**Hand-over note after the visit to the joint purchasing office for municipal works and utilities**

They want a tracked, remote-controlled demolition machine with an arm and a concrete crusher. Their crews take out beams, slabs and plant foundations inside buildings that may come down on them. Today this is done with hand breakers.

The framework tender covers several authorities, about 150 machines a year. Bids are scored on price and on downtime. It is premium equipment: cost counts, but less than a machine that stands idle.

What they need:

- **Access:** through doorways 800 mm clear and 2,000 mm high. Crews may take loose parts off for this. It is also craned onto upper floors.
- **Mass:** 1,850 kg with the crusher, set by the floors they work on.
- **Reach:** crusher tips 4 m out from the machine's turning centre at about waist to chest height, and 4.2 m up. It must work all round from one spot, on a level floor, without being tied down.
- **Crusher:** takes concrete 350 mm thick, presses with at least 250 kN at the tips over the whole stroke, and cuts 25 mm reinforcing bar.
- **Other tools:** they own or will buy tools of up to 230 kg, to go on the same arm.
- **Travel:** at least 2.5 km/h. It must push rubble aside in both directions, because it can't turn round in a corridor.
- **Supply:** 18.5 kW, 400 V three-phase, from 63 A site sockets. No exhaust indoors. The supply cable gets dragged and snagged; allow a 500 N pull where it leaves the machine.
- **Surroundings:** concrete dust, spray water, falling rubble, long shifts.
- **Safety:** electrical equipment to IEC 60204-1, a stop that bystanders can reach on the machine, and a main switch that can be locked off.

Daily care must be possible on site with ordinary tools. How it is built, and by whom, is open.

The designer's answer:

**Standing still with the arm out**

The doorway and the reach pull against each other. A machine under 800 mm wide has its tipping line less than 400 mm from its middle. With arm and crusher stretched out, I estimate the mass centre at about 720 mm from the turning axis. It needs feet, and it also needs something to push rubble both ways.

Four folding legs would give the stance but clear nothing. I use two dozer blades, one at each end, as the feet. Their edges stand 847 mm from the middle, which covers reaching over an end. For the sides, each blade gets telescoping ends: 676 mm from the middle pushed in, 976 mm drawn out. Stopping at 676 mm and adding ballast loses: about 70 kg at the tail would only bring the mass centre onto the line, and the 130 mm in hand that it has over an end would take 300 kg. Some ballast is still useful, so the tail of the body casting is solid.

At full reach toward a corner, with 30 kg of concrete in the jaws, one foot takes about 0.64 of 20 kN, or 13 kN. The sliding beam is a 120 x 50 x 5 hollow section. At the mouth of its guide it sees 13 kN x 0.32 m = 4.2 kNm on 44 cm³, or 95 MPa in S355. When drawn out, 239 mm of it stays inside. A spring plunger locks each width. Two M12 bolts release each guide with its widener, and the blade is then 780 mm wide.

Each blade has a 60 mm cylinder. At 200 bar it lifts 53.7 kN x 0.162 m / 0.497 m = 17.5 kN at the edge. At full reach over one end that blade carries about 18.5 kN. So the operator sets the blades first, and the load-holding valve then holds about 210 bar.

**An arm that folds under a lintel**

The arm needs roughly 3 m between its first and last pivots. Two links of 1,540 mm would put the knuckle, carried upright, at 700 + 1,540 = 2,240 mm, above the door. Three links of 820, 1,400 and 860 mm keep the knuckle at 1,520 mm. With the first link upright, its horn for the first cylinder reaches 1,668 mm.

Level reach is 420 + 410 + 1,400 + 860 + 1,083 = 4,173 mm, with the first link at 60 degrees. The first cylinder's stroke of 347 mm stops it there. At 30 degrees the arm would reach 4,473 mm, but the machine would tip too easily over a blade.

I drive the links with hydraulic cylinders, since the crusher needs oil anyway and the valves hold a load when power fails. Torques at 200 bar, less 5% for seals, against my load estimates at full reach:

| Joint | Cylinder | Gives | Needs, about |
|---|---|---|---|
| Arm 1 | 100/45, pulling on 257 mm | 30.6 kNm | 13.5 kNm |
| Arm 2 | 90/50, pushing on 329 mm | 39.8 kNm | 11 kNm |
| Arm 3 | 80/45, pushing on 150 mm | 14.3 kNm | 4.5 kNm |
| Tool tilt | 70/40, pulling on 192 mm through rockers | 9.5 kNm | 1.5 kNm |

The surplus is for prising. The links are boxes of 8 and 10 mm S355, laser cut, folded and welded, then bored. At 150 a year, plate needs no tooling. Slewing against the work twists the boxes, so the folded plate ends in arms 1 and 2 are welded across as bulkheads. Doublers inside their sides back both ends of the second cylinder and the foot of the third. The main pins are 50 mm, of 42CrMo4, in bronze bushes: 196 kN from cylinder 1 at 250 bar on two 40 mm bushes is about 49 MPa. Slit sleeves drawn up the pins' tapered ends take out the play in the forks.

**Turning all round**

Slewing cylinders would leave a blind sector. I use a four-point ball ring with 75 inner teeth and a 15-tooth pinion. The motor's 850 Nm becomes 4.25 kNm. Reaching 6 rpm in two seconds with the arm out takes about 5,500 kg m² x 0.63 / 2 = 1.7 kNm. A spring brake holds it.

The baseplate above the ring carries the arm's ears, cover seats, ballast and lifting slots. Welded, it would be dozens of pieces meeting at the most loaded corner, so it is one sand casting in steel, with about 1 degree of draft. The ears, ring seat and motor seat are machined. The hood and doors are pressed from 2 mm sheet.

**The bite**

One short 110 mm cylinder lies across the tails of both jaws. A 3:1 intensifier raises 200 bar to 600, giving about 540 kN after seals. Its lever is 319 mm against 387 mm at the open tips, so they press with about 445 kN. Shut, it is 190 against 363, or 283 kN. Without the intensifier the same force needs a bore of about 190 mm, too thick to lie between cheeks 157 mm apart.

The jaws are 40 mm wear steel of 450 HB, each one flat plate with a deep back. Crossed ties keep them in step. Bolted blades at the root pass each other 0.6 mm apart. A 25 mm bar needs about 491 mm² x 440 MPa = 216 kN, and some 950 kN is there. A braked rotator lets the work turn the jaws square to itself. It is bolted to a flange that also takes other tools.

**Oil, power and cable**

The 18.5 kW motor turns a 45 cm³ load-sensing pump. Its 65 l/min at 200 bar would ask for 21.7 kW, so the pump has a power limiter. Each track motor gives 1,300 Nm. At 310 degrees a second on a 149 mm pitch radius, that is 2.9 km/h, and both motors together take about 50 l/min.

Oil for tracks and blades passes down through a ten-passage swivel. No wire crosses the ring or goes up the arm. Hoses run in clamps along the arm sides and bow round the first knuckle. The supply cable hangs from a swivelling arm that folds back inside the body's width.

Bought in: motor, pump, valves, cylinders, track drives, tracks, ring, swivel, rotator, cooler and electrical units. The stop button sits in a recess at the tail. The main switch is worked through the left door and takes padlocks.

**Building and looking after it**

The blades go onto the centre frame, then track frames, ring, baseplate and swivel. The arms and the crusher follow. Power unit and tank drop in from above; valves and cabinet come in from the sides. Hoses, wiring and covers are last. The doors unscrew and uncover the tank's cleaning hatch and the cabinet lid, and the arm joints have grease nipples.

**Verdicts**

- Doorway: met at 784 mm over the casting's stub and the corner ribs, with all four wideners unbolted and the cable arm folded back. The height with the arm folded for travel, hose bows included, is to be tested.
- Craning: four slots take the hooks; to be tested.
- Mass: missed. I estimate about 2,040 kg against 1,850. The casting's ballast and the wideners are the price of the reach. Before release the crusher must slim toward the 350 mm and 250 kN asked, the second and third links with their cylinders must give up part of their surplus, and the ballast must go as far as a 230 kg tool at full reach allows; whether that saves all 190 kg has to be worked out.
- Reach: met, 4.17 m out with the arm level at 1.4 m, 4.15 m out with the tips lowered to 1 m, and 4.8 m up.
- Standing all round: missed as long as no control keeps the arm within what the stance carries. The stance itself is to be tested, with the wideners out. The mass centre lies about 260 mm inside the side line, but only 130 mm inside a blade's edge, and about 100 mm if that blade is pushed right down. Then 2,040 x 0.10 / 3.35 = 61 kg of concrete in the jaws tips it over the blade. With the first link down at 30 degrees, about 500 kg of arm and crusher would lie 0.3 m further out, and so the mass centre about 70 mm, and 2,040 x 0.03 / 3.66 = 17 kg would tip it.
- Concrete thickness: met, 431 mm between the open tips.
- Tip force: met, 283 kN at its lowest.
- 25 mm bar: to be tested.
- Tools of 230 kg: the arm carries them, as it carries my own crusher of about 256 kg, 26 over. Whether the tools they own fit the flange is to be tested.
- Speed: met, 2.9 km/h. Rubble both ways: met by the two blades.
- Supply at 400 V: met, with an 18.5 kW motor that draws 35 A from the 63 A socket.
- Stop button on the machine and lockable main switch: met, with the button 937 mm above the floor at the tail and two 8 mm padlock holes in the switch's handle.
- Remote control: the radio receiver is drawn, but the operator's console isn't in the model yet and has to be chosen.
- Daily care with ordinary tools: to be tested.
- Cable pull of 500 N, dust and water, IEC 60204-1: to be tested.
- Falling rubble: to be tested on the 2 mm hood and the hose bows.
- Long shifts: not shown. The cooler sheds 8 kW of the motor's 18.5 kW, and the heat that the oil takes up in steady work has to be worked out.
- Price: not costed.
- Downtime: not shown; service intervals and the hours to change worn parts must be set out for the bid.

The weakest spot is human. With the wideners pushed in, the machine is good for only 3.3 m to the side, and no sensor checks them. On its tracks alone, with the arm raised, it has little in hand, so it travels folded. Before release the control must block any move that the stance can't carry, slewing included, and be tried with the wideners in and on the tracks alone. For that it needs sensors on arm, blades and wideners, and a way for their signals across the ring; both have to be worked out, as have the limits for each stance. None of the changes due before release is in the model yet: it still has the unslimmed crusher, links, cylinders and ballast, and it lacks the blocking control, the sensors and their signal path. In a full bite the jaws are highly stressed, at an estimated 540 MPa, so their hollows are milled and their weld toes ground; their fatigue life, welds included, must be calculated before release, and how many full bites they last is to be tested.

design.py (build123d, millimetres) builds the pieces and their assembly, and ends with product, the parts list, where each made piece names the folder of its shop programs. Its other words: bodies: what moves as one, the first standing still; joins: how the copies of a body hold; joints: a tree, each at 0 in the pose drawn; stops: copies that meet at the end of a range; loops: pins that close a linkage; couples: gears, screws, belts and cables; order: each copy with the way it comes from, and how far; show: about six seconds of the product at work; yearly: how many are made in a year; spec: the ratings, loads, sizes and flows of such a product; drives: what moves each axis; tools: tool points with their payload; harnesses: wires and cables with their ends, holds and runs, cut to length. Part 1 of 6:

FILE: design.py
"""Tracked demolition robot: two dozer blades, a slewing body, a three-part arm and a concrete crusher."""
import math
from functools import cache
from types import SimpleNamespace as Sizes

from build123d import *


# ---------------------------------------------------------------- pose and axes
SLEW = 10  # the body, from +x
ARM_1_ANGLE, ARM_2_ANGLE, ARM_3_ANGLE, TOOL_ANGLE = 123, 52, 39, -24  # from level
TOOL_ROLL = 30  # the crusher on its rotator
J2 = (420, 700)  # arm foot: out from the slew axis, above ground
ARM_1, ARM_2, ARM_3 = 820, 1400, 860  # pin to pin
ARM_1_RANGE, ARM_2_RANGE, ARM_3_RANGE, TOOL_RANGE = (60, 140), (-108, -18), (-100, 23), (-80, 65)  # each from the link before; lower down, arm 1 would let the machine tip over a blade
BLADE_RANGE, ROLL_RANGE, JAW_SWING = (-10, 28), (-90, 90), 32

# Cylinder and linkage pins, as (along, across) on the link that carries them
CYL_1_FOOT, CYL_1_HEAD = (145, 765), (920, 135)
CYL_2_FOOT, CYL_2_HEAD = (-100, -150), (390, -55)
CYL_3_FOOT, CYL_3_HEAD = (520, -90), (150, -160)
CYL_4_FOOT, CYL_4_HEAD = (-20, 150), (300, 50)
ROCKER_PIVOT, ROCKER, LINK, HOLDER_PIN = (750, 0), 230, 140, (85, 125)

# ---------------------------------------------------------------- pivots
JAW_PIN, TAIL_PIN, BIG_PIN, PIN, PIN_PLAY, LEAD_IN = 80, 70, 50, 40, 0.08, 1
HUB_D, BUSH_D = {JAW_PIN: 118, TAIL_PIN: 104, BIG_PIN: 85, PIN: 70}, {JAW_PIN: 90, TAIL_PIN: 80, BIG_PIN: 60, PIN: 48}
BUSH_LENGTH, BUSH_FLANGE, BUSH_PRESS, BUSH_CLOSING = 40, 3, 0.09, 0.07  # the bore is turned larger by what the press closes it
BUSH_RIM = {d: outside + 10 for d, outside in BUSH_D.items()}  # across the flange
SEAL_BORE = {d: rim - 2 for d, rim in BUSH_RIM.items()}  # the dust seal is stretched onto the flange
SEAL_CORD, SEAL_GAP = 4.5, 3.5  # squeezed by 22% between hub and fork
CHEEK = 25  # thickness of the fork cheeks and bosses
WIDE, MIDDLE, CLEVIS, NARROW = 78.5, 50, 33.5, 25  # half gaps of the four forks
PIN_SCREW, PIN_TAPER = {BIG_PIN: 16, PIN: 12}, 18
WEDGE_WASHER = {12: (19.5, 13, 2.5), 16: (25.4, 17, 3.4)}  # outside, bore, thickness
SLEEVE_GAP = 3  # the draw of each sleeve: 0.3 spreads it, and the rest takes up the tolerances of plate and weldment, paint and wear
SLEEVE_TIGHT, SLEEVE_FLANGE, SLEEVE_LENGTH, SLEEVE_SLIT = 0.02, 5, 19, (4, 18)  # slit: width, depth
KEEPER = Sizes(length=76, width=40, t=8, lap=8, play=0.05, lip=8, screws=[(-24, 26), (24, 26)])  # it lies lap deep in a crusher pin's slot, behind a lip
SHIM_T, JAW_FLANGE, JAW_FLOAT = 1, 2.5, 0.05  # shim rings between the jaw bushes' flanges and the cheeks are picked to leave this float a side
SUNK_BOSS_D, WELD_GAP = 80, 0.4

# ---------------------------------------------------------------- undercarriage (x toward the sprockets)
TRACK_WIDTH, TRACK_CENTRE, TRACK_PITCH, TRACK_LINKS, SPROCKET_TEETH = 230, 275, 72, 36, 13
WHEEL_X = (TRACK_LINKS - SPROCKET_TEETH) * TRACK_PITCH / 4
TRACK_INSIDE, TRACK_BACK, AXLE_Z = 135, 163, 183  # radii of running face, carcass and tread
FRAME_END, FRAME_WALL, FRAME_HALF, FRAME_FLOOR, FRAME_TOP, RING_Z = 250, 25, 150, 75, 375, 395
TOP_T, SEAT_INSIDE, PILOT_PLAY = 25, 200, 0.1  # the slew ring's seats are milled recesses that centre its races and clear the pinion
BELLY_SCREWS = [(x, y) for x in (-170, 0, 170) for y in (-115, 115)]
RAIL_GAP, RAIL_T, INNER_RAIL_T, RAIL_TOP = 60, 10, 20, 285  # track frame plates: half gap, thicknesses, top edge
RAIL_BOLT_X, RAIL_BOLTS_Z = FRAME_END - FRAME_WALL / 2, (140, 222, 252)
ROLLERS_X, ROLLER_D, ROLLER_WAIST, ROLLER_HALF = (-180, -60, 60, 180), 100, 54, RAIL_GAP - 1
ROLLER_Z = AXLE_Z - TRACK_INSIDE + ROLLER_D / 2
IDLER_T, IDLER_HUB_D, IDLER_HALF = 25, 60, 37.5
AXLE_D, AXLE_PLAY, AXLE_COLLAR, AXLE_FLOAT = 25, 0.05, 31, 0.2  # the collar takes the side thrust between the bushes
AXLE_BUSH, AXLE_SEAL, SEAL_RECESS, OIL_WAY = (35, 19), (40, 7), 10.5, 8  # outside and length of bush and seal
YOKE_BAR_X, YOKE_T, YOKE_H, YOKE_HALF, YOKE_NOSE, BULKHEAD_X = -268, 20, 50, RAIL_GAP - 1.5, 30, 40
YOKE_SCREWS = [(s * (YOKE_HALF - YOKE_T / 2), z) for s in (1, -1) for z in (-13, 13)]
GUIDE, GUIDE_X, GUIDE_PLAY = 16, (-470, -250), 0.5  # square bars above and below the yoke
RECOIL, TAKE_UP = 35, 25  # how far the yoke slides back and out from its place in a new track, which may grow by 50 mm
DRIVE_BOLTS, SPROCKET_BOLTS, SPROCKET_T = (166, 6, 30), (176, 6), 20  # circle, count, first angle
TRACK_PORTS, TENSIONER_PORT = (-26, 26, 0), (32, 0, 160)  # A, B and leak oil
COVER_SCREWS, COVER_SPACER = [(-330, 250), (-140, 195), (170, 195), (170, 255)], 35
COVER_SLOTS, COVER_SLOT_W = [(-140, 245, 60), (-362, 235, 105), (-422, 235, 105)], 30  # x, z, height
BLADE_HINGE, BLADE_CYL_FOOT, BLADE_CYL_HEAD = (350, 125), (320, 330), (700, 110)
BLADE_FACE, BLADE_HEIGHT, BLADE_DEPTH, BLADE_T, BLADE_BEND, BLADE_HALF, WIDENER, EDGE_T = 835, 160, 70, 6, 14, 390, 285, 12
WIDENER_GAP, WIDENER_TRAVEL, WIDENER_LIFT = 1, 300, 3  # for work at long reach to the side each widener is drawn out so far, with its blade lifted by that angle
SLIDE_PLAY, WIDENER_RIB_T, BACK_COPE = 1, 10, 25  # the play is that on each side of tongue and beam
TONGUE = Sizes(w=130, h=60, wall=4, r=8, start=110, end=656)  # hollow section; start and end are from the middle of the blade
BEAM = Sizes(w=120, h=50, wall=5, r=8, start=TONGUE.start + 7, end=TONGUE.end + 6)  # it slides in the tongue, and stops short of the bead at the tongue's block
TONGUE_X = BLADE_FACE - BLADE_T - SLIDE_PLAY - TONGUE.h / 2
BLADE_BACK = TONGUE_X - TONGUE.h / 2 - SLIDE_PLAY  # inner face of the plates that close blade and wideners to boxes
TONGUE_STRIP = Sizes(start=300, w=50, t=8)
TONGUE_BLOCK = Sizes(length=120, t=25, bolts=(76, 118), thread=32)  # the bolts' heights above the sole
LOCK_BLOCK = Sizes(x=(420, 490), w=60, t=20, plunger=(470, -10), stop=(438, 12), hole=14)  # on the tongue's back
PLUNGER = Sizes(pin=12, stroke=15, thread=20, length=18, flats=22, hexagon=10, knob=33, knob_h=28)
PUSH_BOX = Sizes(slope=-5.5, half=HUB_D[PIN] / 2, knee=205, end=290, vent=10, drain=30)  # web and cover close the push arm from its hub on, against the twist of a load on one corner
GUARD_T = 3

# ---------------------------------------------------------------- slew ring and drive
MODULE, RING_TEETH, PINION_TEETH, SHIFT, BACKLASH = 5, 75, 15, 0.3, 0.3
PINION_X = -MODULE * (RING_TEETH - PINION_TEETH) / 2
PINION_Z, PINION_WIDTH, PINION_BORE, SPLINE_D, SPLINE_W = 397, 53, 28, 34, 7  # 50 mm of it mesh; spline ISO 14, 6 x 28 x 34
END_WASHER_D, END_WASHER_T, PINION_RECESS = 40, 5, 12  # washer and screw head lie inside the pinion
RING_D, BALL_CIRCLE, INNER_RACE_D, RACE_H, RING_FACE, RACE_GRIP, RING_H, RING_PILOT = 530, 460, 457, 46, 52, 38, 56, 4
INNER_BOLTS, OUTER_BOLTS = (420, 20, 9), (500, 20, 9)
SWIVEL_D, SWIVEL_FLATS, SWIVEL_BOLTS = 100, 84, [(65, 0), (-65, 0)]
SWIVEL_PORTS_Y, SWIVEL_PORTS_Z = (100, 130), (190, 240, 215, 270)  # below: the tracks' A, B and leak oil, and the blades
SWIVEL_HOLE, SLEW_PAD = SWIVEL_D + 4, 68
SLEW_BOLTS, SLEW_SPIGOT = [(x, y) for x in (-54, 54) for y in (-54, 54)], 100

# ---------------------------------------------------------------- body (x forward, y left); the plan is that of the covers' inner face
BODY_REAR, BODY_FRONT, BODY_HALF = -742, 458, 386
BOW_R, REAR_R, FRONT_R = 1100, 120, 208
REAR_CORNER, FRONT_CORNER = (-588, BODY_HALF - REAR_R), (BODY_FRONT - FRONT_R, BODY_HALF - FRONT_R)
BASE_Z, PARTING_Z, DECK_Z, RIM_Z, RIM_WALL, CAST_DRAFT = 460, 470, 480, 595, 14, 0.018
RUNNER_X, RUNNER_H, RUNNER_STUB_Y = (-190, -110), 20, BODY_HALF + 6  # the dressed stub of the runner
CENTRE_Z, RIB_TOP, RIB_PEAK, RIB_HALF = 453, 638, 700, 13  # the deck is thicker inside the slew ring, and a rib joins the ears of each side
RIB_FACES = [(110, 120, 290, 400), (110, 215, 365, 400)]  # where its outer and its inner face start, bend and end
RIB_SADDLE = [(192, RIB_PEAK), (208, RIB_TOP, 55), (351, RIB_TOP, 80), (376, RIB_PEAK)]  # its top sweeps up into both ears
SPOT_FACE_Z = DECK_Z - 2  # under the heads of the slew ring's screws
EAR_R, EAR_FACED, EAR_STOCK = 46, 46, 1.6  # the ears' faces are milled so far under the pin
REAR_FEET, FRONT_FEET = [(-715, 80), (-540, 362)], (7, 86)  # the front ones as angles round the corner
LASHING_Z, LASHING_X, LASHING_Y = (498, 540), -565, 185  # slots in the rear corners
CORNER_LIP_R, CORNER_LIP, CORNER_RIB_Z, CORNER_RIB_T = 150, 20, 626, 12  # a cast lip and a welded rib fend off the front corners
LIFTING_ANGLES = (17, 50)  # slots in the front corners, so that four hooks lift it level
PLINTH = [(-574, 331), (-618, 331), (-650, 290), (-662, 165), (-722, 165), (-737, 0), (-722, -165), (-662, -165), (-650, -290), (-618, -331), (-556, -331), (-550, -380), (-476, -380),
          (-476, -205), (-500, -172), (-574, -172),  # the tail is cast solid as a counterweight, and carries the cooler and the grease pump
          (-574, -20), (-586, -8), (-586, 34), (-574, 46), (-574, 190), (-586, 202), (-586, 244), (-574, 256)]  # two bays let the motor's foot screws down
KEY_HOLE_D, KEY_HOLE_ANGLE = 25, 152  # over the inner race's screws: the body is slewed from one to the next to tighten them
HOOD_TOP, HOOD_CREST, HOOD_CROWN, HOOD_SHOULDER, SKIN_T = 1035, -380, 2500, 80, 2
HOOD_RIM = [(-380, 905, 2500), (133, 868), (138, 818), (250, 790)]
HOOD_SCREWS, DOOR_SCREWS = [(-565, 916), (215, 825)], [(-525, 870), (-485, 620), (185, 620), (205, 770)]
DOOR_EDGE = [(-553, 902), (-538, 704), (-503, 597), (207, 597), (240, 789), (135, 815), (130, 865), (-380, 902, 2500)]
GRILLE_T, GRILLE_TOP, GRILLE_SLOTS, SLOT_H, SLAT_T = 3, 903, (625, 695, 765, 835), 48, 8
BAND_HALF, STRAP_HALF, BAND_SCREWS = 120, 68, (640, 760, 870)
STOP_AT, STOP_WINDOW = (-700, 0, 937), 50
SHELF_T, SHELF_FRONT, POST_T, DOOR_POST_T, FOOT_T = 10, -280, 5, 6, 6
HOSE_BAY_X, HOSE_BAY_R = -495, 24
LAMP_ANGLE, LAMP_R = 32, 180  # round the front corner
MAST, MAST_D, MAST_BORE, COLLAR_Z, COLLAR_H, CABLE_ARM_SWING, CABLE_ARM_GAP = (-322, 220), 70, 38, 1040, 35, 134, 25
COLLAR_D, EDGE_BUSH = 89, (33, 22)  # the bushes at both ends of the mast: bore, length
COLLAR_BORE, SPIGOT_D, MAST_SLOT = 50, 49.8, 10.5  # the collar turns on the mast's spigot, and its stop screw runs in the slot
CABLE_ARM_RANGE, TAIL_LIFT = (110, 180), 50  # from 157 degrees it lies inside the body's width; the mains tail then rides out over the hood's shoulder
KNOB_ANGLE, KNOB_Z, COLLAR_NIPPLE_ANGLE = -110, 24, -55  # on the collar, from the arm
CABLE_ARM_BACK, CABLE_ARM_EYE = [(-15, 1135), (205, 1300), (345, 1300)], (349, 1243)
CABLE_CLAMPS = [(110, 1186, 37), (335, 1195, -90)]  # out, height, slope
ANTENNA_AT, MAINS_D, MAINS_PLUG_Z, AERIAL_Z = (245, 15), 20, 900, 925

# ---------------------------------------------------------------- under the covers
BUFFER_H = 30
MOUNT_Z = DECK_Z + BUFFER_H
MOTOR_AT, MOTOR_FACE, PUMP_FACE = (-410, MOUNT_Z + 160), -95, -185  # IEC 160 frame
MOTOR_FEET = [(MOTOR_AT[0] + x, y) for x in (-127, 127) for y in (13, 223)]  # IEC 160M feet, 254 x 210
BELL_FEET = [(x, MOTOR_FACE + 32) for x, _ in MOTOR_FEET[::2]]  # they carry the pump's end of the power unit
MOTOR_BOLTS, PUMP_BOLTS, PUMP_PILOT = (265, 4, 45), [(-73, 0), (73, 0)], 101.6  # IEC FF265 and SAE B flanges
PUMP_SHAFT_D, PUMP_KEY_W = 25.4, 6.35  # SAE J744 B-B keyed shaft
TANK = Sizes(x0=-290, x1=200, y0=-358, y1=-176, top=880, t=3, baffle=-60, feet=[(-315, -335), (-315, -235), (226, -300), (223, -197)])  # 24 l of oil at the sight glass
FILTER_AT, FILTER_BOLTS, FILTER_SEAT_T, FILTER_PORT = (20, -295), [(-39, -39), (39, 39)], 10, (0, 46, 18)
BREATHER_AT, SENSOR_AT, DRAIN_PLUG_AT = (-62, -244), (-230, -335), (140, -310)  # the breather stands over the middle, where a slope doesn't raise the oil
BREATHER_NECK, FLOAT_STEM = 52, 220
SUCTION_AT, PUMP_DRAIN_AT, MOTOR_DRAIN_AT = (-170, 556), (-190, 740), (-135, 740)  # on the inner side, under the lowest level; 245 mm of oil stand over the suction
GLASS_AT = (105, 800)  # the 6.6 l of air above it take the 3.9 l that the rods give back and the 1.4 l of warming
HATCH_AT, HATCH, HATCH_RIM = (105, 710), (130, 130), 20  # on the side behind the door
HATCH_SCREWS = [(x, z) for x in (-54, 54) for z in (-54, 0, 54)]
COOLER_X, COOLER_HALF, COOLER_TOP, COOLER_FEET, HOSE_DECK = (-635, -590), 304, 889, [(-604, 319), (-604, -319)], 900
GREASE_AT, GREASE_BOLTS, GEAR_GREASE_AT = (-535, -272), [(0, -52), (0, 78)], (-159, -92)
VALVE_X, VALVE_Y, VALVE_Z, VALVE_PITCH, PORTS_Y, NIPPLE = (250, 350), (115, 215), 545, 40, (135, 165), 25
VALVE_BOLTS, VALVE_LINKS = [(368, 195), (272, 282), (345, 282)], [(x, RIB_TOP + 55) for x in (266, 296, 324)]
RIGHT_SECTIONS = {"right track": -1, "front blade": -1, "slew": -1, "cylinder 1": -1, "cylinder 3": 1, "tool": 1}  # ports look back or forward
LEFT_SECTIONS = {"left track": -1, "rear blade": -1, "cylinder 2": 1, "cylinder 4": 1}
CABINET = Sizes(x0=-195, x1=200, y0=178, y1=348, top=870, t=2, feet=[(-222, 262), (-222, 325), (223, 215), (223, 325)])
LID = Sizes(x0=-212, x1=164, z0=RIM_Z + 4, z1=864, cut=(100, 770), rim=17, t=3)  # it comes straight out through the left door's opening
LID_SCREWS = [(x, 607.5) for x in (-203, -83, 37, 155)] + [(x, 855.5) for x in (-203, -104, -5, 94)] + [(-203, 731), (155, 766)]
DIN_Z, DIN_RAIL, DIN_SCREWS = 690, (-162, 172), (-155, 135)
DIN_UNITS = {"Power supply": (159, 60, 124, 125), "Safety relay": (116, 23, 100, 115), "Fuse block": (85, 36, 80, 65), "Soft starter": (38, 55, 130, 140), "Contactor": (-58, 135, 90, 110),
             "Motor breaker": (-154, 54, 90, 75)}  # x, width, height, depth
SWITCH_AT, SWITCH_WINDOW = (DIN_UNITS["Motor breaker"][0], DIN_Z), 84  # the main switch is worked through the left door
MAINS_GLAND, MOTOR_GLAND, CABINET_SOCKET = (220, 815), (-100, 830), (-130, 300)
EARTH_STUDS, LID_STUD = [(-178, 750), (10, 835), (90, 810), (50, 810)], (-20, 790)
BOND_STUD, FRAME_EARTH, LUG_T, GASKET_T, GASKET_GAP = (-160, 590), (-70, 130), 1.2, 3, 2
MODULES_AT, RADIO_AT, RADIO_BOLTS = [(-545, -170), (-545, 60)], (-520, 260), [(-58, 0), (58, 0)]
HORN_AT, HORN_BOLTS, HORN_SOCKET = (-375, -115), [(0, -38), (0, 38)], (-22, 0, 30)
BOARD = Sizes(x=120, y=160, t=1.6, z=11, holes=[(x, y) for x in (-54, 54) for y in (-74, 74)])
BOARD_PLUGS = {"J1": (-43, 38, "A"), "J2": (43, -38, "B"), "J3": (43, 38, "C")}  # x, y and key of the sealed 12-way sockets
BOARD_PINS = {"J1": ["+24V", "GND", "VALVE24", "CANH", "CANL", "OUT12", "ID", "CANL", "CANH", "VALVE24", "GND", "+24V"],
              "J2": [*(f"OUT{n}" for n in range(1, 9)), "GND", "GND", "OUT13", "GND"],
              "J3": [*(f"OUT{n}" for n in range(9, 13)), "GND", "+5V", "PRESSURE", "NTC", "GND", "OUT14", "OUT15", "OUT16"]}
HEADER, HEADER_TOP = (23, 41), 44  # a socket's body, and its mouth above the shelf
HEADER_PITCH, HEADER_ROWS, HEADER_HOLE = 4.45, 9.12, 1.8  # Deutsch DT pin pattern
GROMMET_AT, BRIDGE_H = (-510, -55), 10
CASE_H, CASE_WALL, CASE_BOLTS, CASE_SLEEVE, BOARD_LAMP = 26, 3, [(0, -90), (0, 90)], 9, (-45, -58)

# ---------------------------------------------------------------- arm
ARM_HALF, ARM_2_HALF, ARM_1_T, PLATE_T, PLATE_BEND = 70, 90, 10, 8, 20
ARM_1_FOOT_R, ARM_1_EAR_R, ARM_1_BOX, ARM_1_FRONT = 74, 52, 65, 70  # the last two: half the box's depth, and where its front plate starts
DOUBLER_T, DOUBLER_HOLLOW, DOUBLER_SHOULDER, DOUBLER_TIP = 20, (47, 94), 125, (215, 0, 20)  # inside the ears of cylinder 2: its hollow (x, radius) clears the barrel, and its tongue tapers out in the box
ARM_1_HOLLOW = (450, 1074, -1000)  # the sides deepen toward the horn of cylinder 1, whose bending they take alone where the box ends
ARM_2_DOUBLER_T, ARM_2_DOUBLER_R, ARM_2_DOUBLER_TIPS = 12, 47, [(260, -50, 25), (610, -42, 25)]
ARM_2_BACK, ARM_2_BELLY = [(100, 90), (185, 102), (1285, 66)], [(150, 5), (1240, -22)]
ARM_1_FOLD, ARM_1_BULKHEAD, ARM_2_BULKHEADS = 95, 8, (107, 67)  # arm 1's back is folded so far from each pin, at that lean; the slopes of the folded ends of arm 2's belly
BOX_VENT, BOX_VENT_AT = 10, 50  # in the bulkhead at each foot, so far from its fold
ARM_3_NOSE = HUB_D[PIN] / 2 + PLATE_T  # back and belly run on to the tool's hub and are welded to it
ARM_3_BACK, ARM_3_BELLY = [(85, 62), (ARM_3, ARM_3_NOSE)], [(125, -85), (ARM_3, -ARM_3_NOSE)]
ARM_1_CLAMP, ARM_2_CLAMPS = (410, -42, 50), [(450, 15, -5), (1020, -15, -3)]  # along, across, slope of the hoses
CLAMP_H, CLAMP_PITCH, HOSE_D, SMALL_HOSE_D = 30, 36, 19, 15
COUPLING_X, COUPLINGS = 1130, [(-125, -35), (-170, -35)]
WING_X, WING_Z, DEFLECTOR_X, DEFLECTOR_BOLTS = (1090, 1340), 55, 780, [(815, 40), (850, 40)]
SHIELD_HALF, SHIELD_END = 53, -55

# ---------------------------------------------------------------- crusher (x from its flange)
FLANGE_AT, FLANGE_D, CRUSHER_FLANGE_D, FLANGE_HOLE, FLANGE_T, FLANGE_PLATE = (190, 30), 320, 250, 140, 18, 20  # the flanges are faced after welding
ROTATOR_D, ROTATOR_RACE, ROTATOR_H, DOWEL_D = 300, 226, 40, 16
HOLDER_CIRCLE, HOLDER_ANGLES, CRUSHER_CIRCLE, CRUSHER_ANGLES = 276, (9, 27, 153, 171), 186, (57, 90, 123)  # screws clear of the cheeks and their welds
JAW_PIVOT, JAW_T, CRUSHER_T = (520, 160), 40, 20  # the last is that of the cheeks and ties
JAW_TAIL, JAW_TAIL_R, JAW_TIP, JAW_TIP_R, JAW_ROOT = (-190, 298), 65, (363, -149.7), 10, (45, -152)  # from the pivot, with the jaws shut
JAW_HOLLOWS = [(-242, 101, -138), (288, -222, -92)]  # behind tail and tip; they lie in tension, so their cut edges are milled smooth
JAW_BACK = [(300, -104, 84), (-108, 216, 158)]  # a jaw of one flat plate needs this deep back to last
JAW_NIPPLE_RECESS = (20, 16, 2.5)  # the pivot's nipple lies in a drilled recess: diameter, depth
JAW_CLAMPS, CLAMP_HOLE = [(-60, 170), (230, -45)], 6.6  # holding-down holes for milling
TIE_PINS = [(-74, -86), (57, -82)]  # the crossed ties keep the jaws in step: their pins in the upper and the lower jaw
CUTTER = Sizes(x=108, length=100, height=50, t=20, lap=3, gap=0.3, bevel=80, bolts=[(-26, 29), (26, 29)])  # each blade passes the middle by lap, gap aside of it

WORK_BAR, RAISED_BAR, PUMP_FLOW = 200, 250, 65  # bar, bar, l/min
CRUSHER_BAR = 3 * WORK_BAR  # behind the intensifier: 540 kN; 440 kN at the open tips, 280 kN as they meet, 450 kN or more on the middle teeth

# ---------------------------------------------------------------- sketch and feature helpers
UP = (Align.CENTER, Align.CENTER, Align.MIN)
DOWN = (Align.CENTER, Align.CENTER, Align.MAX)
CUT = Mode.SUBTRACT
SIDES = (1, -1)


def polar(start, length, angle):
    return start[0] + length * math.cos(math.radians(angle)), start[1] + length * math.sin(math.radians(angle))


def heading(a, b):
    return math.degrees(math.atan2(b[1] - a[1], b[0] - a[0]))


def both(points):
    """The points and their twins across the x axis."""
    return [(x, s * y) for x, y in points for s in SIDES]


def mirrored(*half):
    """A list of corners, continued back along the other side of the x axis."""
    return [*half, *((c[0], -c[1], *c[2:]) for c in reversed(half))]


def closed(turns):
    """A face through turns, each one point or the three points of an arc, with straight lines between them."""
    with BuildSketch() as face:
        with BuildLine():
            for turn, following in zip(turns, turns[1:] + turns[:1]):
                if len(turn) == 3:
                    ThreePointArc(*turn)
                if math.dist(turn[-1], following[0]) > 1e-5:
                    Line(turn[-1], following[0])
        make_face()
    only = face.sketch.face()
    return only if only.normal_at().Z > 0 else -only


def outline(*corners):
    """A polygon whose corners (x, y) are sharp and whose corners (x, y, radius) are rounded."""
    turns = []
    for before, corner, after in zip(corners[-1:] + corners[:-1], corners, corners[1:] + corners[:1]):
        if len(corner) == 2 or not corner[2]:
            turns.append([corner[:2]])
            continue
        back, on = heading(corner, before), heading(corner, after)
        half = ((on - back + 180) % 360 - 180) / 2
        leg, depth = corner[2] / math.tan(math.radians(abs(half))), corner[2] / math.sin(math.radians(abs(half))) - corner[2]
        turns.append([polar(corner, leg, back), polar(corner, depth, back + half), polar(corner, leg, on)])
    return closed(turns)


def hull(*circles):
    """The tangent outline anticlockwise round circles (x, y, radius); a negative radius is a hollow."""
    pairs = zip(circles, circles[1:] + circles[:1])
    leaves = [heading(a, b) - math.degrees(math.acos((a[2] - b[2]) / math.dist(a[:2], b[:2]))) for a, b in pairs]
    turns = []
    for circle, start, end in zip(circles, leaves[-1:] + leaves[:-1], leaves):
        sweep_angle = (end - start) % (360 if circle[2] > 0 else -360)
        turns.append([polar(circle, circle[2], start + f * sweep_angle) for f in (0, 0.5, 1)] if circle[2] else [circle[:2]])
    return closed(turns)


def strip(t, radius, *line):
    """The section of folded sheet: line is one face, the metal lies to its left; radius is inside the bends, unless a corner has its own."""
    ways = [heading(a, b) for a, b in zip(line, line[1:])]
    near, far = [line[0]], [polar(line[0], t, ways[0] + 90)]
    for corner, a, b in zip(line[1:], ways, ways[1:]):
        turn, r = (b - a + 180) % 360 - 180, corner[2] if len(corner) > 2 else radius
        near.append((*corner[:2], r + t * (turn > 0)))
        far.append((*polar(corner, t / math.cos(math.radians(turn / 2)), a + turn / 2 + 90), r + t * (turn < 0)))
    return outline(*near, line[-1], polar(line[-1], t, ways[-1] + 90), *reversed(far))


def gear(module, teeth, shift, thinner, above, below):
    """Involute teeth of 20 degrees, one on +x; above and below are their reach from the shifted pitch circle, in modules."""
    pitch = module * teeth / 2
    base, tip, root = pitch * math.cos(math.radians(20)), pitch + module * (shift + above), pitch + module * (shift - below)

    def half(r):
        rolled = math.acos(min(base / r, 1))
        thickness = module * (math.pi / 2 + 2 * shift * math.tan(math.radians(20))) - thinner
        return math.degrees(thickness / (2 * pitch) + math.tan(math.radians(20)) - math.radians(20) - math.tan(rolled) + rolled)

    flank, turns = (max(base, root), (max(base, root) + tip) / 2, tip), []
    for k in range(teeth):
        middle = 360 * k / teeth
        turns += [[polar((0, 0), r, middle + s * half(r)) for r in flank[::-s]] for s in (-1, 1)]
        turns.append([polar((0, 0), root, middle + a) for a in (half(root), 180 / teeth, 360 / teeth - half(root))])
    return closed(turns)


def block(x0, x1, y0, y1, z0, z1, mode=Mode.ADD):
    with Locations(((x0 + x1) / 2, (y0 + y1) / 2, (z0 + z1) / 2)):
        Box(abs(x1 - x0), abs(y1 - y0), abs(z1 - z0), mode=mode)


def rounds(d, axis, start, end, points=((0, 0),), mode=Mode.ADD):
    """Round bosses along an axis; the points give the other two coordinates, in the order x, y, z."""
    k, turn = "xyz".index(axis), {"x": (0, 90, 0), "y": (90, 0, 0), "z": (0, 0, 0)}[axis]
    with Locations(*[(*p[:k], (start + end) / 2, *p[k:2]) for p in points]):
        Cylinder(d / 2, abs(end - start), rotation=turn, mode=mode)


def holes(d, axis, start, end, points=((0, 0),)):
    rounds(d, axis, start, end, points, CUT)


def ring_of(d, count, first=0):
    return [polar((0, 0), d / 2, first + 360 * k / count) for k in range(count)]


def turned(*profile, mode=Mode.ADD):
    """Revolves a profile of (radius, z) about z."""
    revolve(Plane.XZ * outline(*profile), Axis.Z, mode=mode)


def pin_bores(d, start, end, points=((0, 0),)):
    """Bores along z with a lead-in chamfer at both ends."""
    with BuildPart() as cutter:
        turned((0, start), (d / 2 + LEAD_IN, start), (d / 2, start + LEAD_IN), (d / 2, end - LEAD_IN), (d / 2 + LEAD_IN, end), (0, end))
    with Locations(*[p[:2] for p in points]):
        add(cutter.part, mode=CUT)


def along_x(face, x0, x1, mode=Mode.ADD):
    """Extrudes a sketch of (y, z)."""
    extrude(Plane.YZ.offset(x0) * face, x1 - x0, dir=(1, 0, 0), mode=mode)


def along_y(face, y0, y1, mode=Mode.ADD):
    """Extrudes a sketch of (x, z)."""
    extrude(Plane.XZ.offset(-y0) * face, y1 - y0, dir=(0, 1, 0), mode=mode)


def along_z(face, z0, z1, mode=Mode.ADD):
    extrude(Plane.XY.offset(z0) * face, z1 - z0, dir=(0, 0, 1), mode=mode)


def drafted(*levels, mode=Mode.ADD):
    """A ruled loft through (z, sketch) levels."""
    loft([Plane.XY.offset(z) * face for z, face in levels], ruled=True, mode=mode)


# ---------------------------------------------------------------- linkage
def on_link(origin, angle, point):
    """A point of a link, in the plane that the link lies in."""
    return polar(polar(origin, point[0], angle), point[1], angle + 90)


def rocker_at(tilt):
    """Angles of the rocker and of the link on arm 3, for a tilt of the holder."""
    pin = on_link((ARM_3, 0), tilt, HOLDER_PIN)
    span = math.dist(ROCKER_PIVOT, pin)
    angle = heading(ROCKER_PIVOT, pin) + math.degrees(math.acos((ROCKER**2 + span**2 - LINK**2) / (2 * ROCKER * span)))
    return angle, heading(polar(ROCKER_PIVOT, ROCKER, angle), pin)


def cylinder(bore, rod, foot, head_at, limits, drawn, eyes, valve, ports, port_way, neck=45, bevel=4, wall=7.5, gland=50, pin=PIN, fork=False, rod_pad=None, barrel_pads=None, pipe=None):
    """Sizes of a cylinder from foot to head_at(joint angle), with 2 mm of stroke to spare at each end. Pads are (first screw, second screw, height)."""
    angles = range(limits[0], limits[1] + 1)
    lengths = [math.dist(foot, head_at(a)) for a in angles]
    slope, length = heading(foot, head_at(drawn)), math.dist(foot, head_at(drawn))
    swings = [heading(foot, head_at(a)) - slope for a in angles]
    closed, stroke = round(min(lengths)) - 2, round(max(lengths) - min(lengths)) + 4
    lever = {a: abs(math.dist(foot, head_at(a + 0.5)) - math.dist(foot, head_at(a - 0.5))) / math.radians(1) for a in angles}  # about the joint, at each degree
    return Sizes(bore=bore, rod=rod, tube=bore + 2 * wall, foot=foot, slope=slope, length=length, closed=closed, stroke=stroke, lever=lever, swing=[min(swings) - 1, max(swings) + 1],
                 eyes=eyes, valve=valve, ports=ports, port_way=port_way, neck=neck, bevel=bevel, gland=gland, pin=pin, fork=fork, rod_pad=rod_pad, barrel_pads=barrel_pads, pipe=pipe)


J3 = polar(J2, ARM_1, ARM_1_ANGLE)
J4 = polar(J3, ARM_2, ARM_2_ANGLE)
J5 = polar(J4, ARM_3, ARM_3_ANGLE)
ARM_2_BEND, ARM_3_BEND, TILT = ARM_2_ANGLE - ARM_1_ANGLE, ARM_3_ANGLE - ARM_2_ANGLE, TOOL_ANGLE - ARM_3_ANGLE
ROCKER_ANGLE, LINK_ANGLE = rocker_at(TILT)
TAIL_X, TAIL_Z = on_link(JAW_PIVOT, JAW_SWING, JAW_TAIL)
TIE_ENDS = [(x, s * z) for (x, z), s in zip((on_link(JAW_PIVOT, JAW_SWING, p) for p in TIE_PINS), SIDES)]
TIE_GAP = JAW_T / 2 + SEAL_GAP
LOWER_GUARD_SLOPE = 4

# Bores, rods and the load-holding valves on the barrels
CYL_1 = cylinder(100, 45, CYL_1_FOOT, lambda a: on_link(J2, a, CYL_1_HEAD), ARM_1_RANGE, ARM_1_ANGLE, (MIDDLE, MIDDLE),
                 (170, 240, -110, -45, -20, 20), [(215, -72, 20), (190, -97, 20)], (0, 0, 1), neck=54, gland=42, pipe=(-43, -43))
CYL_2 = cylinder(90, 50, CYL_2_FOOT, lambda a: on_link((ARM_1, 0), a, CYL_2_HEAD), ARM_2_RANGE, ARM_2_BEND, (NARROW, MIDDLE),
                 (330, 410, 40, 105, -20, 20), [(350, 85, -20), (390, 85, -20)], (0, 0, -1), neck=56, bevel=13, gland=44, rod_pad=(-92, -68, 58), pipe=(0, 70))
CYL_3 = cylinder(80, 45, CYL_3_FOOT, lambda a: on_link((ARM_2, 0), a, CYL_3_HEAD), ARM_3_RANGE, ARM_3_BEND, (MIDDLE, MIDDLE),
                 (400, 460, -140, -30, -32, 4), [(400, -125, -14), (400, -95, -14)], (-1, 0, 0), rod_pad=(-92, -68, 54))
CYL_4 = cylinder(70, 40, CYL_4_FOOT, lambda a: on_link(ROCKER_PIVOT, rocker_at(a)[0], CYL_4_HEAD), TOOL_RANGE, TILT, (MIDDLE, WIDE),
                 (260, 320, 20, 150, -40, -8), [(260, 105, -24), (260, 135, -24)], (-1, 0, 0), rod_pad=(-48, -28, 60), barrel_pads=(70, 100, 55))
BLADE_CYL = cylinder(60, 35, BLADE_CYL_FOOT, lambda a: on_link(BLADE_HINGE, a, (BLADE_CYL_HEAD[0] - BLADE_HINGE[0], BLADE_CYL_HEAD[1] - BLADE_HINGE[1])), BLADE_RANGE, 0, (NARROW, MIDDLE),
                     (110, 160, -28, 28, -75, -25), [(110, -13, -60), (110, 13, -60)], (-1, 0, 0), rod_pad=(-50, -32, 78), barrel_pads=(-15, 10, 107))
JAW_CYL = cylinder(110, 63, (TAIL_X, -TAIL_Z), lambda a: (TAIL_X, 2 * on_link(JAW_PIVOT, JAW_SWING - a, JAW_TAIL)[1] - TAIL_Z), (0, JAW_SWING), 0, (CLEVIS, CLEVIS),
                   (225, 405, -42, 42, 58, 122), [(225, -18, 98), (225, 18, 98)], (-1, 0, 0), neck=112, bevel=22, wall=12.5, gland=35, pin=TAIL_PIN, fork=True)
CLEVIS_R, CLEVIS_HAUNCH, CLEVIS_BRIDGE = 54, 10, [(104, -44), (70, 10), (70, 54)]  # the bridge's face toward the pin, as (from the pin, across), follows the jaw's hollow


# ---------------------------------------------------------------- pivots: pins, expanding sleeves, bushes, hubs and bosses
PINS = {"Tie pin": (PIN, TIE_GAP + CRUSHER_T), "Main pin": (BIG_PIN, WIDE + CHEEK),
        "Long pin": (PIN, WIDE + CHEEK), "Middle pin": (PIN, MIDDLE + CHEEK), "Short pin": (PIN, NARROW + CHEEK)}  # diameter, and half the width over the fork
CRUSHER_PINS = {"Jaw pin": (JAW_PIN, WIDE + CRUSHER_T), "Tail pin": (TAIL_PIN, CLEVIS + CHEEK)}


def pivot_pin(d, fork):
    """Its tapered ends spread the sleeves in the fork."""
    r, end = (d - PIN_PLAY) / 2, fork - 1 - SLEEVE_GAP
    with BuildPart() as pin:
        turned(*mirrored((0, end), (d / 2 - 5.5, end), (d / 2 - 2.5, end - PIN_TAPER), (r - LEAD_IN, end - PIN_TAPER), (r, end - PIN_TAPER - LEAD_IN)))
        for s in SIDES:
            holes(PIN_SCREW[d], "z", s * end, s * (end - 2 * PIN_SCREW[d] - 4))
    return pin.part


def crusher_pin(d, fork):
    """Its hardened body bears in the whole thickness of both cheeks. A keeper in each slot stops it turning, and ties the cheeks together."""
    with BuildPart() as pin:
        end = fork + KEEPER.t + KEEPER.lip
        chamfered_bar(d - PIN_PLAY, -end, end)
        for s in SIDES:
            block(d / 2 - KEEPER.lap - KEEPER.play, d, -d, d, s * (fork - KEEPER.play), s * (fork + KEEPER.t + KEEPER.play), CUT)
    return pin.part


def make_pin_keeper():
    """Bright flat bar; the edge that enters the pin lies along x."""
    with BuildPart() as keeper:
        block(-KEEPER.length / 2, KEEPER.length / 2, 0, KEEPER.width, 0, KEEPER.t)
        holes(11, "z", 0, KEEPER.t, KEEPER.screws)
    return keeper.part


def keeper_screws(d, at, angle):
    """The screws of a keeper that lies toward that angle from a pin."""
    return [on_link(at, angle, (d / 2 - KEEPER.lap + y, x)) for x, y in KEEPER.screws]


def make_jaw_pin():
    return crusher_pin(*CRUSHER_PINS["Jaw pin"])


def make_tail_pin():
    return crusher_pin(*CRUSHER_PINS["Tail pin"])


def make_tie_pin():
    return pivot_pin(*PINS["Tie pin"])


def make_main_pin():
    return pivot_pin(*PINS["Main pin"])


def make_long_pin():
    return pivot_pin(*PINS["Long pin"])


def make_middle_pin():
    return pivot_pin(*PINS["Middle pin"])


def make_short_pin():
    return pivot_pin(*PINS["Short pin"])


def sleeve(d):
    """z = 0 is the fork's outer face."""
    r, out, hole, top = d / 2, (d + SLEEVE_TIGHT) / 2, (PIN_SCREW[d] + 1.5) / 2, SLEEVE_GAP + SLEEVE_FLANGE
    with BuildPart() as cup:
        turned((hole, top), (r + 6, top), (r + 7, top - 1), (r + 7, SLEEVE_GAP), (out, SLEEVE_GAP), (out, 1 - SLEEVE_LENGTH), (r - 0.5, -SLEEVE_LENGTH),
               (r - 3, -SLEEVE_LENGTH), (r - 6, -1), (hole, -1))
        block(-d, d, -SLEEVE_SLIT[0] / 2, SLEEVE_SLIT[0] / 2, -SLEEVE_LENGTH, SLEEVE_SLIT[1] - SLEEVE_LENGTH, CUT)
    return cup.part


def make_main_sleeve():
    return sleeve(BIG_PIN)


def make_pin_sleeve():
    return sleeve(PIN)


def bush(d, length=BUSH_LENGTH, flange=BUSH_FLANGE):
    """z = 0 is the hub's end; the flange is the thrust face."""
    r, out = (d + BUSH_CLOSING) / 2, (BUSH_D[d] + BUSH_PRESS) / 2
    with BuildPart() as bearing:
        turned((r + LEAD_IN, flange), (BUSH_RIM[d] / 2, flange), (BUSH_RIM[d] / 2, 0), (out, 0), (out, 2 - length), (out - 0.6, -length),
               (r + LEAD_IN, -length), (r, LEAD_IN - length), (r, flange - LEAD_IN))
    return bearing.part


def make_jaw_bush():
    return bush(JAW_PIN, 60, JAW_FLANGE)


def make_tail_bush():
    return bush(TAIL_PIN, 27)


def make_tie_bush():
    return bush(PIN, JAW_T / 2 - 3)


def make_main_bush():
    return bush(BIG_PIN)


def make_pivot_bush():
    return bush(PIN)


def chamfered_bar(d, start, end):
    turned((0, start), (d / 2 - 1, start), (d / 2, start + 1), (d / 2, end - 1), (d / 2 - 1, end), (0, end))


def hub(d, gap=WIDE):
    half = gap - SEAL_GAP
    with BuildPart() as tube:
        chamfered_bar(HUB_D[d], -half, half)
        pin_bores(BUSH_D[d], -half, half)
        holes(6, "x", 0, HUB_D[d])  # grease nipple
    return tube.part


def make_jaw_hub():
    return hub(JAW_PIN, WIDE - JAW_FLOAT)


def make_tail_hub():
    return hub(TAIL_PIN, CLEVIS)


def make_main_hub():
    return hub(BIG_PIN)


def make_pivot_hub():
    return hub(PIN)


def boss(d, length):
    with BuildPart() as ring:
        chamfered_bar(HUB_D[d], 0, length)
        pin_bores(d, 0, length)
    return ring.part


def make_main_boss():
    return boss(BIG_PIN, CHEEK)


def make_short_boss():
    return boss(PIN, CHEEK)


def make_long_boss():
    return boss(PIN, WIDE + CHEEK - MIDDLE)


def make_sunk_boss():
    """Sleeve and screw lie inside it, so that the foot of arm 1 swings between the ears."""
    with BuildPart() as ring:
        chamfered_bar(SUNK_BOSS_D, 0, ARM_HALF - NARROW)
        holes(60, "z", CHEEK, ARM_HALF)
        pin_bores(PIN, 0, CHEEK)
    return ring.part


def seats(d, t, *points):
    """Holes in a plate for hubs or bosses that are welded in."""
    holes(HUB_D[d] + WELD_GAP, "z", 0, t, points)


# ---------------------------------------------------------------- centre frame
def swivel_section(grow):
    with BuildSketch() as section:
        Circle(SWIVEL_D / 2 + grow)
        Rectangle(SWIVEL_FLATS + 2 * grow, 2 * SWIVEL_D, mode=Mode.INTERSECT)
    return section.sketch


def make_frame_top():
    with BuildPart() as top:
        with BuildSketch():
            Circle(BALL_CIRCLE / 2 + 8)
            RectangleRounded(2 * FRAME_END + 24, 2 * FRAME_HALF + 20, 12)
        extrude(amount=TOP_T)
        along_z(swivel_section(1.5), 0, TOP_T, CUT)  # the flats are the swivel's torque stop
        holes(12, "z", 0, TOP_T, ring_of(*INNER_BOLTS))
        holes(CLAMP_HOLE, "z", 0, TOP_T, ring_of(SEAT_INSIDE - 70, 4, 45))  # holding-down holes for milling
        inside, outside, floor = SEAT_INSIDE / 2, (INNER_RACE_D + PILOT_PLAY) / 2, RING_Z - FRAME_TOP
        turned((inside, floor), (outside, floor), (outside, TOP_T), (inside, TOP_T), mode=CUT)
    return top.part


def make_frame_end():
    """Its two arms carry the track frames."""
    reach = TRACK_CENTRE - RAIL_GAP - INNER_RAIL_T
    half = [(FRAME_HALF + 8, FRAME_FLOOR), (FRAME_HALF + 8, 118, 10), (reach, 118), (reach, 275), (FRAME_HALF + 8, 275, 10), (FRAME_HALF + 8, FRAME_TOP)]
    with BuildPart() as wall:
        along_z(outline(*half, *((-c[0], *c[1:]) for c in reversed(half))), 0, FRAME_WALL)
        along_z(outline((-140, 178, 20), (140, 178, 20), (140, 245, 20), (45, 298, 20), (-45, 298, 20), (-140, 245, 20)), 0, FRAME_WALL, CUT)  # hose window
        for s in SIDES:
            holes(12, "x", s * reach, s * (reach - 32), [(z, FRAME_WALL / 2) for z in RAIL_BOLTS_Z])
    return wall.part


def make_frame_side():
    with BuildPart() as wall:
        block(FRAME_WALL - FRAME_END, FRAME_END - FRAME_WALL, FRAME_FLOOR, FRAME_TOP, 0, PLATE_T)
        holes(130, "z", 0, PLATE_T, [(-100, 225), (100, 225)])  # hand holes
    return wall.part

def make_frame_floor():
    with BuildPart() as floor:
        with BuildSketch():
            Rectangle(2 * (FRAME_END - FRAME_WALL), 2 * (FRAME_HALF - PLATE_T))
            RectangleRounded(320, 190, 40, mode=CUT)  # the swivel's hoses are fitted through it
        extrude(amount=PLATE_T)
        holes(8, "z", 0, PLATE_T, BELLY_SCREWS)
    return floor.part


def make_belly_plate():
    """It keeps rubble and reinforcing bar off the swivel's hoses"""
    with BuildPart() as plate:
        with BuildSketch():
            RectangleRounded(380, 262, 15)
        extrude(amount=PLATE_T)
        holes(9, "z", 0, PLATE_T, BELLY_SCREWS)
    return plate.part


def frame_lug(pin, low, high):
    with BuildPart() as lug:
        along_z(hull((FRAME_END, high, 0), (FRAME_END, low, 0), (*pin, 42)), 0, CHEEK)
        pin_bores(PIN, 0, CHEEK, [pin])
    return lug.part


def make_hinge_lug():
    return frame_lug(BLADE_HINGE, 83, 167)


def make_cylinder_lug():
    return frame_lug(BLADE_CYL_FOOT, 304, 368)


# ---------------------------------------------------------------- track frames and running gear
def rail_holes(t, bolt_hole):
    holes(13.5, "z", 0, t, [(x, ROLLER_Z) for x in ROLLERS_X])
    holes(bolt_hole, "z", 0, t, [(s * RAIL_BOLT_X, z) for s in SIDES for z in RAIL_BOLTS_Z])


RAIL_NOSE = [(-450, RAIL_TOP, 20), (-490, 235, 20), (-490, 135, 20), (-280, 76, 40)]


def make_inner_rail():
    """It alone carries the track motor."""
    with BuildPart() as rail:
        along_z(outline(*RAIL_NOSE, (WHEEL_X + 105, 76, 100), (WHEEL_X + 105, RAIL_TOP, 100)), 0, INNER_RAIL_T)
        rail_holes(INNER_RAIL_T, 13.5)
        holes(44, "z", 0, INNER_RAIL_T, [(BULKHEAD_X - TENSIONER_PORT[2], AXLE_Z)])  # the tensioner's hose
        with Locations((WHEEL_X, AXLE_Z)):
            holes(142, "z", 0, INNER_RAIL_T)
            holes(13.5, "z", 0, INNER_RAIL_T, ring_of(*DRIVE_BOLTS))
    return rail.part


def make_outer_rail():
    with BuildPart() as rail:
        along_z(outline(*RAIL_NOSE, (265, 76, 30), (265, RAIL_TOP, 10)), 0, RAIL_T)
        rail_holes(RAIL_T, 21)  # the frame screws and their key pass through
        holes(2 * TRACK_BACK, "z", 0, RAIL_T, [(WHEEL_X, AXLE_Z)])  # the sprocket comes off past it
    return rail.part


def make_rail_roof():
    with BuildPart() as roof:
        block(-268, 255, -RAIL_GAP, RAIL_GAP, 0, PLATE_T)
    return roof.part


def make_rail_bulkhead():
    with BuildPart() as wall:
        block(-RAIL_GAP, RAIL_GAP, 153, RAIL_TOP - 2 * PLATE_T, 0, YOKE_T)
        holes(13.5, "z", 0, YOKE_T, [(0, AXLE_Z)])
    return wall.part


def make_yoke_guide():
    with BuildPart() as bar:
        block(*GUIDE_X, -GUIDE / 2, GUIDE / 2, -GUIDE / 2, GUIDE / 2)
    return bar.part


def weld_pad(d, length):
    with BuildPart() as pad:
        chamfered_bar(d, 0, length)
        holes(8, "z", length - 25, length)
    return pad.part


def make_cover_spacer():
    return weld_pad(24, COVER_SPACER)


def make_track_cover():
    with BuildPart() as cover:
        along_z(outline((225, 150, 8), (225, 308, 8), (-470, 308, 70), (-535, 230, 70), (-535, 150, 8)), 0, 5)
        holes(9, "z", 0, 5, COVER_SCREWS)
        with BuildSketch():
            for x, z, height in COVER_SLOTS:
                with Locations((x, z)):
                    SlotOverall(height, COVER_SLOT_W, rotation=90)
        extrude(amount=5, mode=CUT)
    return cover.part


def make_sprocket():
    step, corners = 360 / SPROCKET_TEETH, []
    for k in range(SPROCKET_TEETH):
        corners += [(*polar((0, 0), r, k * step + a), round_off) for r, a, round_off in ((TRACK_INSIDE, -8, 8), (158, -2.5, 4), (158, 2.5, 4), (TRACK_INSIDE, 8, 8))]
    with BuildPart() as wheel:
        along_z(outline(*corners), 0, SPROCKET_T)
        holes(142, "z", 0, SPROCKET_T)
        holes(13.5, "z", 0, SPROCKET_T, ring_of(*SPROCKET_BOLTS))
    return wheel.part


def make_idler_disc():
    with BuildPart() as disc:
        rounds(2 * TRACK_INSIDE, "z", 0, IDLER_T)
        holes(IDLER_HUB_D + WELD_GAP, "z", 0, IDLER_T)
        holes(50, "z", 0, IDLER_T, ring_of(160, 6))
    return disc.part


def bush_seats(half):
    """A bore that holds the oil and the two bushes, with a recess for a seal at each end."""
    r, floor = AXLE_SEAL[0] / 2, half - SEAL_RECESS
    turned(*mirrored((0, half), (r + 0.5, half), (r, half - 0.5), (r, floor), (AXLE_BUSH[0] / 2 + 0.5, floor), (AXLE_BUSH[0] / 2, floor - 0.5)), mode=CUT)


def make_idler_hub():
    with BuildPart() as tube:
        chamfered_bar(IDLER_HUB_D, -IDLER_HALF, IDLER_HALF)
        bush_seats(IDLER_HALF)
    return tube.part


def make_roller():
    """Its waist straddles the track's guide lugs."""
    half, r = ROLLER_HALF, ROLLER_D / 2
    with BuildPart() as roller:
        turned(*mirrored((0, half), (26, half), (26, half - 3), (r - 1, half - 3), (r, half - 4), (r, 36), (ROLLER_WAIST / 2, 36)))
        bush_seats(half)
        holes(8, "x", 0, r)  # oil plug
    return roller.part


def make_axle_bush():
    """z = 0 is the floor of the seal's recess; the inner end is the thrust face."""
    r, out, length = (AXLE_D + BUSH_CLOSING) / 2, (AXLE_BUSH[0] + BUSH_PRESS) / 2, AXLE_BUSH[1]
    with BuildPart() as bearing:
        turned((r + 0.5, BUSH_FLANGE), (AXLE_SEAL[0] / 2 - 0.5, BUSH_FLANGE), (AXLE_SEAL[0] / 2 - 0.5, 0), (out, 0), (out, 2 - length), (out - 0.6, -length),
               (r + 0.5, -length), (r, 0.5 - length), (r, BUSH_FLANGE - 0.5))
    return bearing.part


def collar_half(wheel_half):
    return wheel_half - SEAL_RECESS - AXLE_BUSH[1] - AXLE_FLOAT


def collared_axle(half, wheel_half):
    r, collar = (AXLE_D - AXLE_PLAY) / 2, collar_half(wheel_half)
    turned(*mirrored((0, half), (r - 1, half), (r, half - 1), (r, collar), (AXLE_COLLAR / 2, collar)))


def make_roller_axle():
    with BuildPart() as axle:
        collared_axle(RAIL_GAP, ROLLER_HALF)
        for s in SIDES:
            holes(12, "z", s * RAIL_GAP, s * (RAIL_GAP - 28))
    return axle.part


def make_idler_axle():
    """The idler is filled with oil through it."""
    with BuildPart() as axle:
        collared_axle(YOKE_HALF, IDLER_HALF)
        turned((0, -OIL_WAY - 2), (3.4, -OIL_WAY), (3.4, YOKE_HALF), (0, YOKE_HALF), mode=CUT)
        holes(8, "z", YOKE_HALF - 14, YOKE_HALF)
        holes(4, "x", 0, AXLE_COLLAR)
    return axle.part


def make_yoke_arm():
    """Bright flat bar, which slides between the guides; the axle's bore is at the origin."""
    with BuildPart() as arm:
        block(-YOKE_NOSE, WHEEL_X + YOKE_BAR_X, -YOKE_H / 2, YOKE_H / 2, 0, YOKE_T)
        holes(AXLE_D, "z", 0, YOKE_T)
        holes(8, "x", -YOKE_NOSE, 0, [(0, YOKE_T / 2)])  # the axle's set screw
        holes(10, "x", WHEEL_X + YOKE_BAR_X, WHEEL_X + YOKE_BAR_X - 28, [(z, YOKE_T / 2) for _, z in YOKE_SCREWS[:2]])
    return arm.part


def make_yoke_bar():
    with BuildPart() as bar:
        Box(2 * YOKE_HALF - 2, YOKE_H, CHEEK, align=UP)
        holes(16, "z", 0, CHEEK)
        holes(11, "z", 0, CHEEK, YOKE_SCREWS)
    return bar.part


# ---------------------------------------------------------------- dozer blades (x outward; on the backs, tongues and beams x runs along the blade, and z toward the tracks)
WIDENER_BOLTS = [(TONGUE.start - TONGUE_BLOCK.t / 2, z) for z in TONGUE_BLOCK.bolts]
BEAM_HOLES, BEAM_SLOT = ([(x - out, y) for out in (0, WIDENER_TRAVEL)] for x, y in (LOCK_BLOCK.plunger, LOCK_BLOCK.stop))


def blade_section():
    back = BLADE_FACE - BLADE_DEPTH
    return strip(BLADE_T, BLADE_BEND, (back, 0), (BLADE_FACE, 0), (BLADE_FACE, BLADE_HEIGHT), (back, BLADE_HEIGHT))


def make_dozer_plate():
    with BuildPart() as blade:
        along_y(blade_section(), -BLADE_HALF, BLADE_HALF)
        holes(13.5, "x", BLADE_FACE - BLADE_T, BLADE_FACE, [(s * y, z) for y, z in WIDENER_BOLTS for s in SIDES])
    return blade.part


def make_dozer_back():
    """It closes the blade from a push arm to its end, as a socket for the widener's tongue"""
    start, half = MIDDLE + CHEEK, BLADE_HEIGHT / 2 - BLADE_T
    with BuildPart() as back:
        block(start, BLADE_HALF, -half, half, 0, BLADE_T)
        holes(2 * BACK_COPE, "z", 0, BLADE_T, both([(start, half)]))  # the copes part its welds, and drain it
    return back.part


def make_widener():
    with BuildPart() as wing:
        along_y(blade_section(), -WIDENER / 2, WIDENER / 2)
    return wing.part


def make_widener_back():
    """It props the widener's sole; its notch passes the lock block"""
    start, half, notch = BLADE_HALF + WIDENER_GAP, BLADE_HEIGHT / 2 - BLADE_T, LOCK_BLOCK.w / 2 + 7
    with BuildPart() as back:
        block(start, start + WIDENER, -half, half, 0, BLADE_T)
        along_z(outline(*mirrored((BLADE_HALF, notch), (LOCK_BLOCK.x[1] + 12, notch, 20))), 0, BLADE_T, CUT)
    return back.part


def hollow_section(c):
    with BuildPart() as tube:
        with BuildSketch(Plane.YZ.offset(c.start)):
            RectangleRounded(c.w, c.h, c.r)
            RectangleRounded(c.w - 2 * c.wall, c.h - 2 * c.wall, c.r - c.wall, mode=CUT)
        extrude(amount=c.end - c.start)
    return tube.part


def make_widener_tongue():
    """It is bolted into the blade, and guides the widener's beam"""
    with BuildPart() as tongue:
        add(hollow_section(TONGUE))
        holes(LOCK_BLOCK.hole, "z", 0, TONGUE.h, [LOCK_BLOCK.plunger, LOCK_BLOCK.stop])
    return tongue.part
